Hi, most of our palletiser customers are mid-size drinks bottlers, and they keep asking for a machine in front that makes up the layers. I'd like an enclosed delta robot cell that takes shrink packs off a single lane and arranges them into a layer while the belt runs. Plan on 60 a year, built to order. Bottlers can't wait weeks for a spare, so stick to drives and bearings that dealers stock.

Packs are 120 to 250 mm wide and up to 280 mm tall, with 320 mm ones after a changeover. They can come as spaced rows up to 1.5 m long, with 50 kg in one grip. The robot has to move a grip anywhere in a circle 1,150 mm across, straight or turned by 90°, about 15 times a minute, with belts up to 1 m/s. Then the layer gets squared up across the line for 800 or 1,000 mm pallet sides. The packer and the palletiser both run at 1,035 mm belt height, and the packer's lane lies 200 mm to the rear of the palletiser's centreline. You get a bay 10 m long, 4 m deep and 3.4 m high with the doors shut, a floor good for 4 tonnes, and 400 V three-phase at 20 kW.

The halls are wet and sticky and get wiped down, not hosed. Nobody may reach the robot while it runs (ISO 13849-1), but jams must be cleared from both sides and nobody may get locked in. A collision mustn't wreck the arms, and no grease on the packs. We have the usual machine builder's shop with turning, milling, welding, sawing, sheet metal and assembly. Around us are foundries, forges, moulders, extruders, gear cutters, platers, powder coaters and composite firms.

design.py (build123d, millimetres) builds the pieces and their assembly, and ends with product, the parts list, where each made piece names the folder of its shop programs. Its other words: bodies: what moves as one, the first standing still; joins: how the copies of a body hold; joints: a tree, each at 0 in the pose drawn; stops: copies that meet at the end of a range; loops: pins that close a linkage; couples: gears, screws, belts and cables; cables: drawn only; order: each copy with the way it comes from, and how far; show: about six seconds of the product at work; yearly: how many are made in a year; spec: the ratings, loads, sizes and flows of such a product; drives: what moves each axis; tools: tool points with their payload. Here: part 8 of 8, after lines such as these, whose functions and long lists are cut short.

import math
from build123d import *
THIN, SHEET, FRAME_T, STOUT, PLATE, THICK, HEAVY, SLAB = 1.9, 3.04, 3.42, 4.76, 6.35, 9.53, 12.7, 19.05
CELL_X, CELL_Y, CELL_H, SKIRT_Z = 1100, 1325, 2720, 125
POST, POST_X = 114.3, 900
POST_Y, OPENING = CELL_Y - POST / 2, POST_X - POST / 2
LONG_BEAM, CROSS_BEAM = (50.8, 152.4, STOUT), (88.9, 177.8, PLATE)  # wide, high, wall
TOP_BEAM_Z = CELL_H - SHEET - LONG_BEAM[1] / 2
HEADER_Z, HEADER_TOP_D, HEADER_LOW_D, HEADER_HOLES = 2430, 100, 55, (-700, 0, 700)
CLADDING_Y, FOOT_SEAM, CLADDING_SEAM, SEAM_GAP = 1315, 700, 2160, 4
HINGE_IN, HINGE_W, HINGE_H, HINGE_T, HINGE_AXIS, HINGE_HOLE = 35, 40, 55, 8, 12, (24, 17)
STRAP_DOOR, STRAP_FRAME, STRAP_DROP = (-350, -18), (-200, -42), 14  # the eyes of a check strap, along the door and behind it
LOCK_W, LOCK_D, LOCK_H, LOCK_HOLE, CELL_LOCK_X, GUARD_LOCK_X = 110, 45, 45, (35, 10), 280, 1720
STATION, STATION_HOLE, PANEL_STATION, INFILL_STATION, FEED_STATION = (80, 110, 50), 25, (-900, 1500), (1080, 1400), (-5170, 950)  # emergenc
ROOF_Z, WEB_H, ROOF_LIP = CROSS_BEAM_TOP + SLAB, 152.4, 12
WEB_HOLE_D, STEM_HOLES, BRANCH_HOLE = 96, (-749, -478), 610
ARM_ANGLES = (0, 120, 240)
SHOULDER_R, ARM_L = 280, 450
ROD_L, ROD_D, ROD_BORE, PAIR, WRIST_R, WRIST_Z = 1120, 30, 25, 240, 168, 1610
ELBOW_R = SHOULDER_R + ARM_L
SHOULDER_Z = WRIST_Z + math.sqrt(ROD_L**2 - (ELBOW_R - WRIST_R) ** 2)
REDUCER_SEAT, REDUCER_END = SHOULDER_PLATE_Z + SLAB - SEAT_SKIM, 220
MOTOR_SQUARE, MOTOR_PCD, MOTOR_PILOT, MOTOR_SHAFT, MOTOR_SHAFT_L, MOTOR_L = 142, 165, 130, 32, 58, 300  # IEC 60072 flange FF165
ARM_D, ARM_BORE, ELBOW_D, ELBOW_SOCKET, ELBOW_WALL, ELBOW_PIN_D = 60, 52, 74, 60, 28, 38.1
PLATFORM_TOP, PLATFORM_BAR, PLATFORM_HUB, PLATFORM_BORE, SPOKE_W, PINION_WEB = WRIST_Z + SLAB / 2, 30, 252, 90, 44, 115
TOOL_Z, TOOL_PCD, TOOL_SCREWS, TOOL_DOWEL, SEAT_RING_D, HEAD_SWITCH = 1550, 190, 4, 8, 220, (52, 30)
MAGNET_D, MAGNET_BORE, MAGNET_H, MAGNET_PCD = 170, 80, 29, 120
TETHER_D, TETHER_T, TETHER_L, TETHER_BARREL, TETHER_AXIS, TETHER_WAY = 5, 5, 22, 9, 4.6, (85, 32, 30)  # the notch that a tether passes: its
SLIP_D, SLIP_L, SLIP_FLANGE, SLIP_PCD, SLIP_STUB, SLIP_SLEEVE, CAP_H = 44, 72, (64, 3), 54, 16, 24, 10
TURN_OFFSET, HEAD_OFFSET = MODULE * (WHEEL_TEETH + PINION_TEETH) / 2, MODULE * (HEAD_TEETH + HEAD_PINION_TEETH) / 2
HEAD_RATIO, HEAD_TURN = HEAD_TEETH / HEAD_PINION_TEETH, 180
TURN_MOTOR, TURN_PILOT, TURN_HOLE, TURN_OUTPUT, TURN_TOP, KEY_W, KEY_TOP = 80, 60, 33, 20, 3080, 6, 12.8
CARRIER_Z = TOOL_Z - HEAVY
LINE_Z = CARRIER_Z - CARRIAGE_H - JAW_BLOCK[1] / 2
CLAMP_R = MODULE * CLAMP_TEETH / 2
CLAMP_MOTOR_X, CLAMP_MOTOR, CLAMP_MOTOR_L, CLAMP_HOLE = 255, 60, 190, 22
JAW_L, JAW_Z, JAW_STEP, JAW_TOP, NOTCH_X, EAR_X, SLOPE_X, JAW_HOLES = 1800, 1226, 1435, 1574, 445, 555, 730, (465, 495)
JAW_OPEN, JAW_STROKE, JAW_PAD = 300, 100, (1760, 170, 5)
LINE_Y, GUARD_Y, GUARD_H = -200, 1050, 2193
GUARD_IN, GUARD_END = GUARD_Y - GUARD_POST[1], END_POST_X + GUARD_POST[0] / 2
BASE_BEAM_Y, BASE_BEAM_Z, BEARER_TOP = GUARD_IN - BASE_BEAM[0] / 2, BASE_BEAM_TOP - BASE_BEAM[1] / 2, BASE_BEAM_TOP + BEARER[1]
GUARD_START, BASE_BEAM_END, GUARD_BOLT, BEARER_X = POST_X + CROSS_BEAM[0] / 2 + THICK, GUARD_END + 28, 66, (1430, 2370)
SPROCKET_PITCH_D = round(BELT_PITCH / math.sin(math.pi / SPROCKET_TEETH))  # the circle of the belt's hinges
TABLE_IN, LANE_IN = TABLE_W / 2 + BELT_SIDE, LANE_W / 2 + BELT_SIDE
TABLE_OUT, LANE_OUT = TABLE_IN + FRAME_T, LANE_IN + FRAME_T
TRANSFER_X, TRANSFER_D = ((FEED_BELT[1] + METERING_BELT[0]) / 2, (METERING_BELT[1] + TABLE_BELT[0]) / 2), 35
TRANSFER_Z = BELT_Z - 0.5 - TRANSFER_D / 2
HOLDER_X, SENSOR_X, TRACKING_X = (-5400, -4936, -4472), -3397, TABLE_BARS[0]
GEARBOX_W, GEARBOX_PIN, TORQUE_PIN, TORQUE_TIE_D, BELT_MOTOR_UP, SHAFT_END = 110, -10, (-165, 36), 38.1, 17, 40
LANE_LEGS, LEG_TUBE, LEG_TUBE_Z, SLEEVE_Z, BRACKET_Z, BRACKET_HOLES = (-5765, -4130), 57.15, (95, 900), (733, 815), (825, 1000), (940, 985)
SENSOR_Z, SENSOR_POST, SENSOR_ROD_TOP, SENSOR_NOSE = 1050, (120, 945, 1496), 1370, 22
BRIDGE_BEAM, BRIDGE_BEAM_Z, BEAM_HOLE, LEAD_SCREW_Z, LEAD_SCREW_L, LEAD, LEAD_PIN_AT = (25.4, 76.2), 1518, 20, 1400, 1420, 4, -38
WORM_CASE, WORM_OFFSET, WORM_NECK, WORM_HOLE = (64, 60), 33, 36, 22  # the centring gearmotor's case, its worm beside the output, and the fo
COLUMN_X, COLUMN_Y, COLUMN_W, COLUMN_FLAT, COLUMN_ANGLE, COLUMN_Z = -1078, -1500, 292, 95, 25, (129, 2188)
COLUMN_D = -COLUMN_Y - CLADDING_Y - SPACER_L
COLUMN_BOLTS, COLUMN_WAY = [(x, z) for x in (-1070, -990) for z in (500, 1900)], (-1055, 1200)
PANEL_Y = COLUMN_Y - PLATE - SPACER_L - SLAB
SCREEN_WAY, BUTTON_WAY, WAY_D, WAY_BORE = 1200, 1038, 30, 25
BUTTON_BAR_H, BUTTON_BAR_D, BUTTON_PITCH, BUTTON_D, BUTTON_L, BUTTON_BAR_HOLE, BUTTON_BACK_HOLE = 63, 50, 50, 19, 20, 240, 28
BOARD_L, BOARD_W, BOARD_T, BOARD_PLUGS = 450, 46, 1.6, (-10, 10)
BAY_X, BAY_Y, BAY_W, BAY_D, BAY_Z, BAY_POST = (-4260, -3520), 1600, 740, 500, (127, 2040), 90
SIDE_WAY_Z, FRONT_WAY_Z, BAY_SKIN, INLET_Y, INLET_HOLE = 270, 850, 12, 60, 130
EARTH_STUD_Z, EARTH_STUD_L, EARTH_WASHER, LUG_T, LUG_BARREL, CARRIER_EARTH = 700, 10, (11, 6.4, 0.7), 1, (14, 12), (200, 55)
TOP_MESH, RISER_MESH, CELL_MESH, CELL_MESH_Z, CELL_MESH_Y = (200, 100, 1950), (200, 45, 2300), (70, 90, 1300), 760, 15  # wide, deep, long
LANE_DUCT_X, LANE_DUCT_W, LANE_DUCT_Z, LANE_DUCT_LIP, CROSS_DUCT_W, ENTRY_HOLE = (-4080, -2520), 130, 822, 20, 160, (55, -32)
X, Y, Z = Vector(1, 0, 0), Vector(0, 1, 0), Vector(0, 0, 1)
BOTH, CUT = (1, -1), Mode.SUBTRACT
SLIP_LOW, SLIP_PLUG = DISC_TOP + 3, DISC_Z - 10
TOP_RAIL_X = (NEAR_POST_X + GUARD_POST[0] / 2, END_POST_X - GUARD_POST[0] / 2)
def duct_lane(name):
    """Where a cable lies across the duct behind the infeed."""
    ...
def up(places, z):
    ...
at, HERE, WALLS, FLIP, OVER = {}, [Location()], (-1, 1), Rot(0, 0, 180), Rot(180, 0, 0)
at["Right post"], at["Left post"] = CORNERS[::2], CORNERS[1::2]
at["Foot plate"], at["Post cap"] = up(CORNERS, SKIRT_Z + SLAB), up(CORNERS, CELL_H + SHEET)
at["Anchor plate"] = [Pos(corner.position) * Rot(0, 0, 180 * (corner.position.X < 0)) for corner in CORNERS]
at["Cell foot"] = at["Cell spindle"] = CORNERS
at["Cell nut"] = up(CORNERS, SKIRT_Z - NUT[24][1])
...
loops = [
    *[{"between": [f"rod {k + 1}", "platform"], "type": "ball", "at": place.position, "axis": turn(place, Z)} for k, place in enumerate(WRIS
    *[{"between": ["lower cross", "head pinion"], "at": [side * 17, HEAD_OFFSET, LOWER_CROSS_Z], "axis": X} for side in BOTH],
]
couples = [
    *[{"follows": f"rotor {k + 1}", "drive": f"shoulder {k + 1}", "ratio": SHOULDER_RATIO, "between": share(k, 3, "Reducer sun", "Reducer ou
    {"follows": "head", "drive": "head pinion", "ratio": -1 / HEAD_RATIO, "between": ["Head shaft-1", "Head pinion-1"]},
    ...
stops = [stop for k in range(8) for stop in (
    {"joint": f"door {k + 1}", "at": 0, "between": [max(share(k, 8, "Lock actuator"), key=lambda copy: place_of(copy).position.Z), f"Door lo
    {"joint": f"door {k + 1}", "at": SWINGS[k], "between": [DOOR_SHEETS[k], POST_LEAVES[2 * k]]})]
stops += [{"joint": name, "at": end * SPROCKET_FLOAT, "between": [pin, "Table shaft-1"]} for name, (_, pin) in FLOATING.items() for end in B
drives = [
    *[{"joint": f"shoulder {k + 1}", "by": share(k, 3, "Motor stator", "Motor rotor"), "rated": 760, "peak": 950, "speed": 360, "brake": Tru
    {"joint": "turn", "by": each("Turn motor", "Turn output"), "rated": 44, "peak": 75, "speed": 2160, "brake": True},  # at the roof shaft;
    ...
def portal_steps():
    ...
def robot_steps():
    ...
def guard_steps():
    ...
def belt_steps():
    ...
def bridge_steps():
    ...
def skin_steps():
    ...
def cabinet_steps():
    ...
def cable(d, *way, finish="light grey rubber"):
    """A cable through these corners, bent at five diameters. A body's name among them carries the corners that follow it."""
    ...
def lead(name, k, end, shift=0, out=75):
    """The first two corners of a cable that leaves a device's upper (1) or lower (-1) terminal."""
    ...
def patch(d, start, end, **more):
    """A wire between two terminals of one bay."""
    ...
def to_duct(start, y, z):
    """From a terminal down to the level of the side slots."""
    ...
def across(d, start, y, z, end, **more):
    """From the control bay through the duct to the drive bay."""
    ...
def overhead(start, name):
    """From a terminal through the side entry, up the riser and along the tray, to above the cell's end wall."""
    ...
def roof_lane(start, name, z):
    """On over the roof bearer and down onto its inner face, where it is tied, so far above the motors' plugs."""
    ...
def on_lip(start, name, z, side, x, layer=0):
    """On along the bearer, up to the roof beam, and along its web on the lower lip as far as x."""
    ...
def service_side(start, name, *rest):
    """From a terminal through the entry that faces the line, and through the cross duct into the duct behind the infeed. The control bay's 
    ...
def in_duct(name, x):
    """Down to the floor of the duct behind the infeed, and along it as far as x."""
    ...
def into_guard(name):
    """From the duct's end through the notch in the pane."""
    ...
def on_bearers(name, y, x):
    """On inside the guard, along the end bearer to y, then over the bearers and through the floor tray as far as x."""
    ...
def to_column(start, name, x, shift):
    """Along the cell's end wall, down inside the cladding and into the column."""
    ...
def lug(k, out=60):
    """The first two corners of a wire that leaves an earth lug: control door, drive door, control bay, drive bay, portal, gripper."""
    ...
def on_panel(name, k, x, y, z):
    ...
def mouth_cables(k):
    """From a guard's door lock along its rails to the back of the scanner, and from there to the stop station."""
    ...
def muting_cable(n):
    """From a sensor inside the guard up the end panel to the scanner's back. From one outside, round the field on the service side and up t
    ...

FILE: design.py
def to_lower_locks(k):
    """From a lock of the cell under the top beam, down the tray on the right post, and along the sill."""
    a, b = lock(k, 1) - Z * 12, lock(k + 8, 1)
    x, y, high = OPENING - 12, math.copysign(POST_Y - CELL_MESH_Y - 18, a.Y), TOP_BEAM_Z - LONG_BEAM[1] / 2 - 4
    return cable(6, a, a + X * 50, (a.X + 90, y, a.Z), (a.X + 90, y, high), (x, y, high), (x, y, b.Z), (x - 150, b.Y, b.Z), b)


def to_lower_lock(k):
    """From a lock of a guard along the top rail, down the end post, and back over the base beam."""
    end = BOTH[k // 6]
    a, b = lock(k, end) - Z * 12, lock(k + 8, end)
    x, y = end * (TOP_RAIL_X[1] + 15), a.Y - math.copysign(6, a.Y)
    return cable(6, a, (x, y, a.Z), (x, y, LOW_RUN), (end * (BEARER_X[1] - 100), y, LOW_RUN), b + X * end * 100, b)

def check_strap(k):
    """A wire rope that is taut two degrees before the hinge's stop; with the door shut it bows inward."""
    fixed, moving = ((at[name][k] * Pos(0, -STRAP_DROP)).position for name in ("Frame eye", "Door eye"))
    arms = [Vector(along, behind - HINGE_AXIS) for along, behind in (STRAP_FRAME, STRAP_DOOR)]
    bow = math.sqrt((arms[1].rotate(Axis.Z, 2 - SWINGS[k]) - arms[0]).length ** 2 - (moving - fixed).length ** 2) / 2
    return cable(4, fixed, (fixed + moving) / 2 - turn(DOORS[k], Z) * bow - Z * 25, f"door {k + 1}", moving, finish=BRUSHED)


def tether(k):
    """A half circle, 51 long, between two eyes 33 apart: under the wheel's skirt and under the carrier."""
    eyes = at["Tether eye"][k::TOOL_SCREWS]
    (upper, lower), out = ((eye * Pos(TETHER_L, 0, TETHER_AXIS)).position for eye in eyes), turn(eyes[0], X)
    return {"d": TETHER_D, "finish": "black rubber", "through": [["head", upper, out], ["head", (upper + lower + out * (upper - lower).length) / 2, -Z], ["head", lower, -out]]}


def plug(k, out=0):
    return (SHOULDERS[k] * Pos(0, SHOULDER_Z - PLUG_Z, REDUCER_END + MOTOR_L - 30 + out)).position


def on_arm(r, t, z=SHOULDER_Z):
    return (ARMS[1] * Pos(r, t, z)).position


def on_rod(out, across, up):
    """A point by rod 4, from its wrist: away from the robot's middle, toward its twin, and along it."""
    return (RODS[3] * Pos(out, -across, up)).position


def lock(k, end, out=0):
    """A point beside a door lock, toward +x (1) or -x (-1)."""
    return (at["Door lock"][k] * Pos(0, -LOCK_H / 2, -LOCK_D / 2)).position + X * end * (LOCK_W / 2 + out)


def lock_to_guard(k, guard, end):
    """From a lock of the cell round the post and down to a lock of the guard."""
    a, b = lock(k, end, 220), lock(guard, -end, 150)
    y, inside = math.copysign(POST_Y - POST / 2 - 15, a.Y), b.Y - math.copysign(15, b.Y)
    corner = [(end * END_LANE, y, a.Z)] * (abs(y - inside) > 100)
    return cable(6, lock(k, end), a, (a.X + end * 40, y, a.Z), *corner, (end * END_LANE, inside, a.Z), (end * END_LANE, inside, b.Z), (b.X - end * 100, inside, b.Z), b, lock(guard, -end))


def belt_plug(k):
    """The last two corners of a cable that rises to the plug under a belt motor's tail."""
    return [(at["Belt motor"][k] * Pos(-260, 43 - BELT_MOTOR_UP + out, 60)).position for out in (80, 0)]


def transfer_lead(k):
    """The last three corners of a transfer roller's lead, which comes up outside the bearing beside it."""
    x, y = TRANSFER_X[k], LANE_OUT + 60
    return [(x - 20 * k, y, FRONT_WAY_Z), (x, y, TRANSFER_Z), (x, LANE_IN, TRANSFER_Z)]


TRAY_LEVEL, PLUG_Z, END_LANE, BEARER_LANE, LOW_RUN, DUCT_FLOOR = 2730, SHOULDER_Z + 84, 1030, CROSS_BEAM[0] / 2 + 8 - POST_X, BEARER_TOP + 11, LANE_DUCT_Z + 8
COLUMN_MID, BOARD_PLUG = COLUMN_Y + COLUMN_D / 2, PANEL_Y - BUTTON_BAR_D + BUTTON_L + BOARD_T + 10
CLAMP_TAIL, TURN_PLUG, SENSOR_TAIL = Vector(CLAMP_MOTOR_X, CLAMP_MOTOR_L, LINE_Z), (-TURN_OFFSET - TURN_MOTOR / 2 - 34, 0, TURN_TOP - 57), LANE_OUT + HEAVY + 50
INLET, FAN, EARTH, END_MOTOR = Vector(BAY_X[0] - BAY_W / 2 + BAY_SKIN, BAY_Y + INLET_Y, SIDE_WAY_Z), (at["Filter fan"][0] * Pos(0, 0, -105)).position, "green rubber", (LEAD_AXES[1] * Pos(-50, 95, -WORM_CASE[1] / 2)).position
PORTAL_LUG, SWITCH_TAIL, TRACKING_TAIL = lug(4)[0], up("Head switch", -45)[0].position, up("Sensor", 50)[2].position
OUTER_STOP, INNER_STOP, FEED_STOP = at["Stop station"][2].position, on_panel("Escape station", 0, 0, STATION[1] / 2, 15), on_panel("Stop station", 3, 0, -STATION[1] / 2, 8)
FRONT_STOP = on_panel("Escape station", 1, 0, -STATION[1] / 2, 15)
GROUPING_TAIL = (at["Belt motor"][2] * Pos(-290, -BELT_MOTOR_UP, 60)).position
PHASES = ((-12, 0), (0, 12), (12, 24))  # each core's place on its terminal, and how much further out it lies
# The gripper's cable enters arm 2 along the shoulder's axis, where it only twists. Over elbow and wrist it hangs free in a service loop, tied 110 from the ball on the pin or bar and 170 from it on the rod.
# Each loop is 365 long or more, and in the whole working circle its ties are never more than 240 apart.
UNDER_ARM, SLIP_TOP, ROD_SIDE, LOOP_OUT, LOOP_IN, LOOP_UP = SHOULDER_Z - ELBOW_D / 2 - 7, SLIP_LOW + SLIP_L, ROD_D / 2 + 6, 130, 60, 120
ELBOW_LOOP = [on_arm(ELBOW_R, PAIR - LOOP_IN, SHOULDER_Z - 24), on_rod(LOOP_OUT, LOOP_IN, ROD_L - 15), "rod 4", on_rod(LOOP_OUT, ROD_SIDE, ROD_L - LOOP_UP), on_rod(0, ROD_SIDE, ROD_L - LOOP_UP)]
WRIST_LOOP = [on_rod(0, ROD_SIDE, LOOP_UP), on_rod(-LOOP_OUT, ROD_SIDE, LOOP_UP), "platform", on_rod(-LOOP_OUT, LOOP_IN, 15), on_arm(WRIST_R, PAIR - LOOP_IN, PLATFORM_TOP + 6)]

# Rails
#   400 V 3~ 40 A: mains inlet, main switch with breaker, line filter, two safety contactors in series, regenerative supply module; 10 mm2, as 5G10, as single cores and as 4G10
#   600 V DC 27 A: supply module to five double-axis inverters; two single cores of 10 mm2
#   24 V DC 40 A, of which 23 A are used: power supply behind the main switch and a 6 A breaker; two cores of 6 mm2 to the fuse module, whose eight channels each have their own pair
#     to the motion controller: 1, itself and the sensors, 2 A; 2, panel PC, button board and stack light, 4 A
#     to the safety controller: 3, itself and the contactors, 2 A; 4, the safety bus, 6 A; 5, the transfer rollers, over its relay, 4 A
#     to the drive bay: 6, the drives' logic, 6 A; 7, five brakes and, on a pair of its own, the release relay, 8 A; 8, the fan, 1 A
#   earth: from the inlet to the earth terminal, and from there to a stud on each door and a screw in each bay and in the portal, and through the clamp motor's cable to a screw in the gripper; the bare guards and belt frames are bolted to the portal
# Motors, each on one hybrid cable with its earth, brake pair and encoder pair; the inverters switch the brakes
#   shoulders 1, 2 and 3: inverter 1 A, 1 B and 2 A, 10 A rated and 14 A peak, 4 x 2.5 mm2, over the tray and along the roof beam
#   turn: inverter 2 B, 8 A peak, 4 x 1 mm2, over the tray and through the roof beam
#   clamp: inverter 3 A, 2 A peak, over the release relay's terminal strip; 4 x 0.5 mm2 torsion cable, along the roof beam, arm 2 and rod 4 to the slip ring; five more cores serve the head switch and the release coil
#   release coil, 2.1 A: the release relay alone, on no inverter. An output of the motion controller fires one pulse of 0.5 s, whether the drives are on or off
#   both centring motors: inverter 3 B and 5 A, 2 A peak, 4 x 0.5 mm2; feed, metering and grouping belts: inverter 4 B, 4 A and 5 B, 9 A peak, 4 x 1.5 mm2; through the ducts and the floor tray
#   transfer rollers: their own drivers, 2 A peak, with the belts' speed from the field bus
# Signals
#   safety bus, on which each has its own address: sixteen door locks, four stop stations, two escape stations and two scanners. The panel's stop button has two break contacts, through the button board
#   any stop button, open door, broken field or pose outside the safe zone: the safety controller has the inverters brake, then drops their torque, the contactors and the rollers
#   the locks let go at standstill on a door request, without power, and by the two escape stations inside the cell, whose buttons only stop and unlock, and latch
#   a restart needs every door locked, every stop button pulled out, and then a reset at one of the four stop stations; all of these are outside the guards (ISO 13849-1, 5.2.2)
#   muting: four sensors in a row along each belt go to its scanner, two before the field and two behind it. It starts only if the belt runs and the first and then the second are covered,
#     as far apart in the belt's travel as they stand. The third is covered before the second clears, by any pack of 180 or more; it ends when the third clears, 85 or more behind the field,
#     or after the load's length of travel. Only the load's outline is left out; any other order is a stop. The blue lamp shows it, and the doors aren't muted
#   outfeed field: it spans the whole mouth above the centring plates, and reaches down to the belt between them. By both centring motors' safe positions the safety controller switches it
#     in steps of 10, so that its edges stay 5 to 15 from the moving plates; the shutters close the mouth behind them
#   eight buttons and the stack light: through the button board to the motion controller, on the stop button's 18-core cable
#   motion controller: field bus to the safety controller, the supply module and the inverters; Ethernet to the panel PC; inputs for two pack sensors, the tracking sensor and the head switch; an output for the release relay
# The palletiser's fence joins the right guard and takes in the last bridge.
# The fan moves 230 m3/h, which carries off the drive bay's 1 kW at 14 K. Cable ties and grommets aren't drawn
cables = [
    cable(20, INLET, (BAY_X[0] - 100, INLET.Y, INLET.Z), (BAY_X[0] + 170, INLET.Y, 700), *lead("Main switch", 0, -1, 0, 128)[::-1]),
    *[patch(7, lead(*a, shift + aside, 50 + out), lead(*b, shift, 50 + out), finish="black rubber") for shift, out in PHASES
      for a, b, aside in ((("Main switch", 0, 1), ("Line filter", 0, 1), 15), (("Line filter", 0, -1), ("Contactor", 0, -1), 0), (("Contactor", 0, 1), ("Contactor", 1, 1), 0))],
    cable(18, *lead("Contactor", 1, -1, 0, 150), (BAY_X[0] - 170, BAY_Y + 90, SIDE_WAY_Z - 22), (BAY_X[1] + 200, BAY_Y + 90, SIDE_WAY_Z - 22), (BAY_X[1] + 200, BAY_Y + 200, 600), *lead("Supply module", 0, -1, 0, 115)[::-1]),
    patch(9, lead("Main switch", 0, 1, -20), lead("Circuit breaker", 0, -1)), patch(9, lead("Circuit breaker", 0, 1), lead("Power supply", 0, -1)),
    *[patch(5.5, lead("Power supply", 0, 1, shift, out), lead("Fuse module", 0, 1, shift - 20, out), finish=finish) for shift, out, finish in ((-4, 50, "red rubber"), (4, 65, "blue rubber"))],
    patch(7, lead("Fuse module", 0, 1, 20), lead("Motion controller", 0, 1, -40)), patch(8, lead("Fuse module", 0, 1, 4, 130), lead("Safety controller", 0, 1, 20)),
    patch(6, lead("Motion controller", 0, 1, 40), lead("Safety controller", 0, 1, -20)),
    *[patch(5, lead("Safety controller", 0, -1, shift, 40), lead("Contactor", k, 1, side, 40)) for k, shift, side in ((0, -36, -24), (1, 36, 24))],
    across(6, lead("Motion controller", 0, -1, 10, 170), -40, -22, lead("Supply module", 0, -1, 30, 60)), across(6, lead("Safety controller", 0, -1, 8, 170), -55, -22, lead("Inverter", 0, -1, 0, 50)),
    across(8, lead("Fuse module", 0, -1, 16, 170), -20, -22, lead("Supply module", 0, -1, -30, 60)),
    cable(5, *to_duct(lead("Fuse module", 0, -1, 0, 190), 0, -22), (FAN.X, BAY_Y, SIDE_WAY_Z - 22), FAN - Y * 100, FAN),
    *[patch(d, lead(*before, 1, shift, out), lead("Inverter", k, 1, -shift, out)) for k, before in enumerate([("Supply module", 0)] + [("Inverter", n) for n in range(4)])
      for d, shift, out in ((7, 4, 80), (7, 12, 65), (6, 19, 50))],  # the link's two cores; bus and 24 V
    cable(7, INLET + Z * 20, INLET + (120, 0, 20), (INLET.X + 140, INLET.Y, 900), *lead("Earth terminal", 0, -1, 38, 188)[::-1], finish=EARTH),
    *[patch(7, lead("Earth terminal", 0, -1, shift, 110), lug(k), finish=EARTH) for k, shift in ((2, 8), (0, 23))],
    *[cable(7, *to_duct(lead("Earth terminal", 0, -1, shift, 140), y, -22), (lug(k)[0].X, BAY_Y + y, SIDE_WAY_Z - 22), *lug(k)[::-1], finish=EARTH) for k, shift, y in ((3, -23, 25), (1, -8, 40))],
    cable(7, *roof_lane(lead("Earth terminal", 0, -1, -38, 150), "earth", 0)[:-2], (-790, 650, TRAY_LEVEL), (-790, 750, PLUG_Z - 40), (BEARER_LANE, 950, PLUG_Z - 40), (-OPENING + 10, POST_Y - POST / 2 - 10, 2500), (-OPENING + 70, PORTAL_LUG.Y, 2060), *lug(4, 55)[::-1], finish=EARTH),
    cable(14, *on_lip(lead("Inverter", 0, -1, -16, 100), "shoulder 1", 16, 1, 380), (500, 700, ROOF_Z + HEAVY + 7), plug(0, 210), plug(0)),
    cable(14, *roof_lane(lead("Inverter", 0, -1, 16, 100), "shoulder 2", 0), plug(1, 315), plug(1)),
    cable(14, *on_lip(lead("Inverter", 1, -1, -16, 100), "shoulder 3", -18, -1, 400), (560, -780, ROOF_Z + HEAVY + 7), plug(2, 420), plug(2)),
    cable(11, *roof_lane(lead("Inverter", 1, -1, 16), "turn", 42), (BEARER_LANE, 380, PLUG_Z + 42), (STEM_HOLES[0], 220, WEB_Z), (STEM_HOLES[0], 0, WEB_Z), (TURN_PLUG[0], 0, WEB_Z), TURN_PLUG),
    patch(10, lead("Inverter", 2, -1, -16), lead("Release relay", 0, 1)),
    across(5, lead("Fuse module", 0, -1, -16, 170), 55, -22, lead("Release relay", 0, -1, -30, 130)), across(5, lead("Motion controller", 0, -1, 25, 170), 68, -22, lead("Release relay", 0, -1, 34, 130)),
    cable(10, *on_lip(lead("Release relay", 0, -1, 0, 270), "clamp", 30, 1, -20, 13), on_arm(SHOULDER_R, -310, ROOF_Z + HEAVY + 20), on_arm(SHOULDER_R, -310),
          "arm 2", on_arm(SHOULDER_R, -80), on_arm(SHOULDER_R + 100, -50, UNDER_ARM - 12), on_arm(SHOULDER_R + 190, 0, UNDER_ARM), on_arm(ELBOW_R, 0, UNDER_ARM), *ELBOW_LOOP, *WRIST_LOOP,
          on_arm(WRIST_R, 70, PLATFORM_TOP + 6), on_arm(70, 45, SLIP_TOP + 65), (0, 0, SLIP_TOP + 65), (0, 0, SLIP_TOP), finish="black rubber"),
    cable(10, "head", (3, 0, SLIP_PLUG), (27, 9, CARRIER_Z - 22), (60, 95, LINE_Z), (150, CLAMP_MOTOR_L + 70, LINE_Z), CLAMP_TAIL + Y * 70, CLAMP_TAIL, finish="black rubber"),
    cable(3, "head", (0, -SLIP_STUB / 2, SLIP_PLUG + 4), (0, -MAGNET_BORE / 2, SLIP_PLUG + 4), finish="black rubber"), *map(tether, range(TOOL_SCREWS)),
    cable(3, "head", SWITCH_TAIL, SWITCH_TAIL - Z * 20, (CLAMP_MOTOR_X - 80, SWITCH_TAIL.Y, SWITCH_TAIL.Z - 20), (CLAMP_MOTOR_X - 60, 120, LINE_Z), (CLAMP_MOTOR_X - CLAMP_MOTOR / 2 + 2, 120, LINE_Z), finish="black rubber"),
    cable(3, "head", *lug(5, 20), (CARRIER_EARTH[0], 150, LINE_Z + 12), (CLAMP_MOTOR_X - CLAMP_MOTOR / 2 + 2, 150, LINE_Z + 12), finish=EARTH),
    service_side(lead("Inverter", 2, -1, 16), "centring", *on_bearers("centring", 636, 1500), (1703, 610, LOW_RUN), (1703, 610, 1630), (1703, LINE_Y + 40, 1630)),
    service_side(lead("Inverter", 4, -1, -16), "end centring", *on_bearers("end centring", 620, 1900), (END_MOTOR.X, 545, LOW_RUN), (END_MOTOR.X, 545, END_MOTOR.Z), END_MOTOR),
    service_side(lead("Inverter", 3, -1, 16), "feed", *in_duct("feed", LANE_DUCT_X[0] + 150), (LANE_DUCT_X[0], 285, DUCT_FLOOR), *belt_plug(0)),
    service_side(lead("Inverter", 3, -1, -16), "metering", *into_guard("metering"), *belt_plug(1)),
    service_side(lead("Inverter", 4, -1, 16), "grouping", *on_bearers("grouping", 680, 2200), GROUPING_TAIL - X * 140, GROUPING_TAIL),
    service_side(lead("Motion controller", 0, -1, -56, 130), "rear sensor", (SENSOR_X - 60, 290, FRONT_WAY_Z + 30), (SENSOR_X, 290, SENSOR_Z - 100), (SENSOR_X, 290, SENSOR_Z), (SENSOR_X, SENSOR_TAIL, SENSOR_Z)),
    service_side(lead("Motion controller", 0, -1, -42, 130), "front sensor", (SENSOR_X, duct_lane("front sensor"), FRONT_WAY_Z), (SENSOR_X, duct_lane("front sensor"), LANE_DUCT_Z - 25), (SENSOR_X, -290, LANE_DUCT_Z - 25),
                 (SENSOR_X, -290, SENSOR_Z), (SENSOR_X, -SENSOR_TAIL, SENSOR_Z)),
    service_side(lead("Motion controller", 0, -1, -28, 130), "tracking", *on_bearers("tracking", 608, TRACKING_X), TRACKING_TAIL + Y * 33, TRACKING_TAIL),
    service_side(lead("Safety controller", 0, -1, 18, 150), "transfer 1", *in_duct("transfer 1", LANE_DUCT_X[0] + 120), (LANE_DUCT_X[0] + 10, 255, DUCT_FLOOR), (LANE_LEGS[1] - 70, 255, DUCT_FLOOR), *transfer_lead(0)),
    service_side(lead("Safety controller", 0, -1, 27, 150), "transfer 2", *into_guard("transfer 2"), (-GUARD_END + 100, 250, FRONT_WAY_Z), *transfer_lead(1)),
    service_side(lead("Safety controller", 0, -1, -27, 150), "feed stop", *in_duct("feed stop", LANE_DUCT_X[0] + 110), (LANE_DUCT_X[0] + 10, 247, DUCT_FLOOR), (LANE_LEGS[1] - 60, 247, DUCT_FLOOR),
                 (LANE_LEGS[1] - 140, FEED_STOP.Y, FRONT_WAY_Z - 8), (FEED_STOP.X, FEED_STOP.Y, FRONT_WAY_Z - 8), FEED_STOP),
    cable(8, *to_column(lead("Motion controller", 0, -1, 40, 150), "screen", -END_LANE + 15, 5), (COLUMN_WAY[0], COLUMN_MID + 20, COLUMN_WAY[1] + 5), (COLUMN_X, COLUMN_MID - 25, SCREEN_WAY), (COLUMN_X, PANEL_Y - 16, SCREEN_WAY)),
    cable(7, *to_column(lead("Safety controller", 0, -1, -4, 190), "buttons", -END_LANE + 30, -5), (COLUMN_WAY[0], COLUMN_MID, COLUMN_WAY[1] - 5), (COLUMN_X, COLUMN_MID, BUTTON_WAY - 8), (COLUMN_X, BOARD_PLUG, BUTTON_WAY - 8)),
    cable(5, (COLUMN_X, BOARD_PLUG, BUTTON_WAY + 9), (COLUMN_X, COLUMN_MID - 12, BUTTON_WAY + 9), (COLUMN_X - 30, COLUMN_MID + 15, 1200), (COLUMN_X, COLUMN_MID, 2000), (LAMP * Pos(0, 0, -12)).position),
    cable(6, *overhead(lead("Safety controller", 0, -1, -16, 190), "safety bus"), (-END_LANE, lock(6, 1).Y - 15, 2600), (-END_LANE, lock(6, 1).Y - 15, lock(6, 1).Z), lock(6, 1, 250) - Y * 15, lock(6, 1, 150), lock(6, 1)),
    *[cable(6, lock(a, end), lock(a, end, 610), lock(b, end, 610), lock(b, end)) for a, b, end in ((6, 7, -1), (4, 5, 1))],
    *[cable(6, lock(a, 1), lock(b, -1)) for a, b in ((1, 0), (2, 3), (9, 8), (10, 11))],
    lock_to_guard(1, 7, -1), lock_to_guard(0, 4, 1), lock_to_guard(3, 5, 1), *map(to_lower_locks, (0, 3)), *map(to_lower_lock, range(4, 8)), *mouth_cables(0), *mouth_cables(1), *map(muting_cable, range(8)),
    *[cable(6, lock(k, end) + Z * 12, lock(k, end, 100) + Z * 12, (end * 480, POST_Y - POST / 2 - 30, HEADER_Z + 10), (end * (CELL_X - 60), POST_Y - POST / 2 - 30, HEADER_Z + 10), *rest) for k, end, rest in (
        (2, -1, [(60 - CELL_X, INNER_STOP.Y, CLADDING_SEAM - 40), INNER_STOP + Z * 500, INNER_STOP]), (3, 1, [(CELL_X - 50, OUTER_STOP.Y, HEADER_Z - 100), OUTER_STOP - X * 50, OUTER_STOP]))],
    cable(6, lock(9, -1), lock(9, -1, 345), (43 - OPENING, POST / 2 + 20 - POST_Y, BEARER_TOP + 20), (FRONT_STOP.X + 27, POST / 2 + 20 - POST_Y, BEARER_TOP + 20), FRONT_STOP - Z * 185, FRONT_STOP),  # over the table beam
    *map(check_strap, range(8)),
]


def pose(x, y, z, **others):
    """The three shoulder angles that bring the platform so far from where it is drawn."""
    angles = {}
    for k, angle in enumerate(ARM_ANGLES):
        wrist = Vector(x, y, WRIST_Z + z - SHOULDER_Z).rotate(Axis.Z, -angle) + X * (WRIST_R - SHOULDER_R)
        reach = math.hypot(wrist.X, wrist.Z)
        angles[f"shoulder {k + 1}"] = round(math.degrees(math.atan2(-wrist.Z, wrist.X) - math.acos((ARM_L**2 + wrist.length**2 - ROD_L**2) / (2 * ARM_L * reach))), 1)
    return angles | others


def cycle(*stations):
    steps, clock = [], 0
    for seconds, x, y, z, angle, opening, centring in stations:
        clock += seconds
        belts = {f"{name} belt": round(400 * clock) for name in BELT_NAMES} | {f"transfer {k + 1}": round(400 * clock * SPROCKET_PITCH_D / TRANSFER_D) for k in range(2)}
        steps.append({"move": pose(x, y, z, turn=-HEAD_RATIO * angle, clamp=math.degrees((opening - JAW_OPEN) / 2 / CLAMP_R), centring=360 * centring / LEAD) | belts, "seconds": seconds, "steady": True})
    return steps


product = {
    "name": "Pack-grouping cell with a three-arm parallel robot",
    "yearly": 60,
    "pieces": pieces,
    "bodies": bodies,
    "joins": joins,
    "joints": joints,
    "loops": loops,
    "couples": couples,
    "stops": stops,
    "drives": drives,
    "tools": [{"on": "Carrier-1", "at": [0, 0, JAW_Z + 100], "payload_kg": 50}],
    "cables": cables,
    "order": portal_steps() + robot_steps() + guard_steps() + belt_steps() + bridge_steps() + skin_steps() + cabinet_steps(),
    "show": cycle(
        (0.6, -250, 0, 0, 0, 460, 0), (0.5, -380, 0, -150, 0, 460, 0), (0.4, -230, 0, -150, 0, 240, 0),  # take a row of packs
        (0.3, -80, -90, -150, 0, 240, 10), (0.3, 70, -260, -150, 0, 240, 20), (0.3, 220, -380, -150, 0, 240, 30),  # slide it sideways
        (0.3, 300, -380, -150, 0, 380, 40), (0.4, 300, -380, 140, 0, 380, 55), (0.6, -100, -100, 140, 0, 460, 75),  # let go and return over the packs
        (0.4, -200, 0, -150, 0, 460, 75), (0.4, -100, 0, -150, 0, 240, 70), (0.9, 100, 0, -150, 90, 240, 40),  # take the next and turn it
        (0.4, 100, 0, 140, 90, 380, 30), (0.8, 0, 0, 0, 0, JAW_OPEN, 0)),
    "spec": {
        "grams": 3500000,
        "volts": 400,
        "watts": 20000,
    },
}
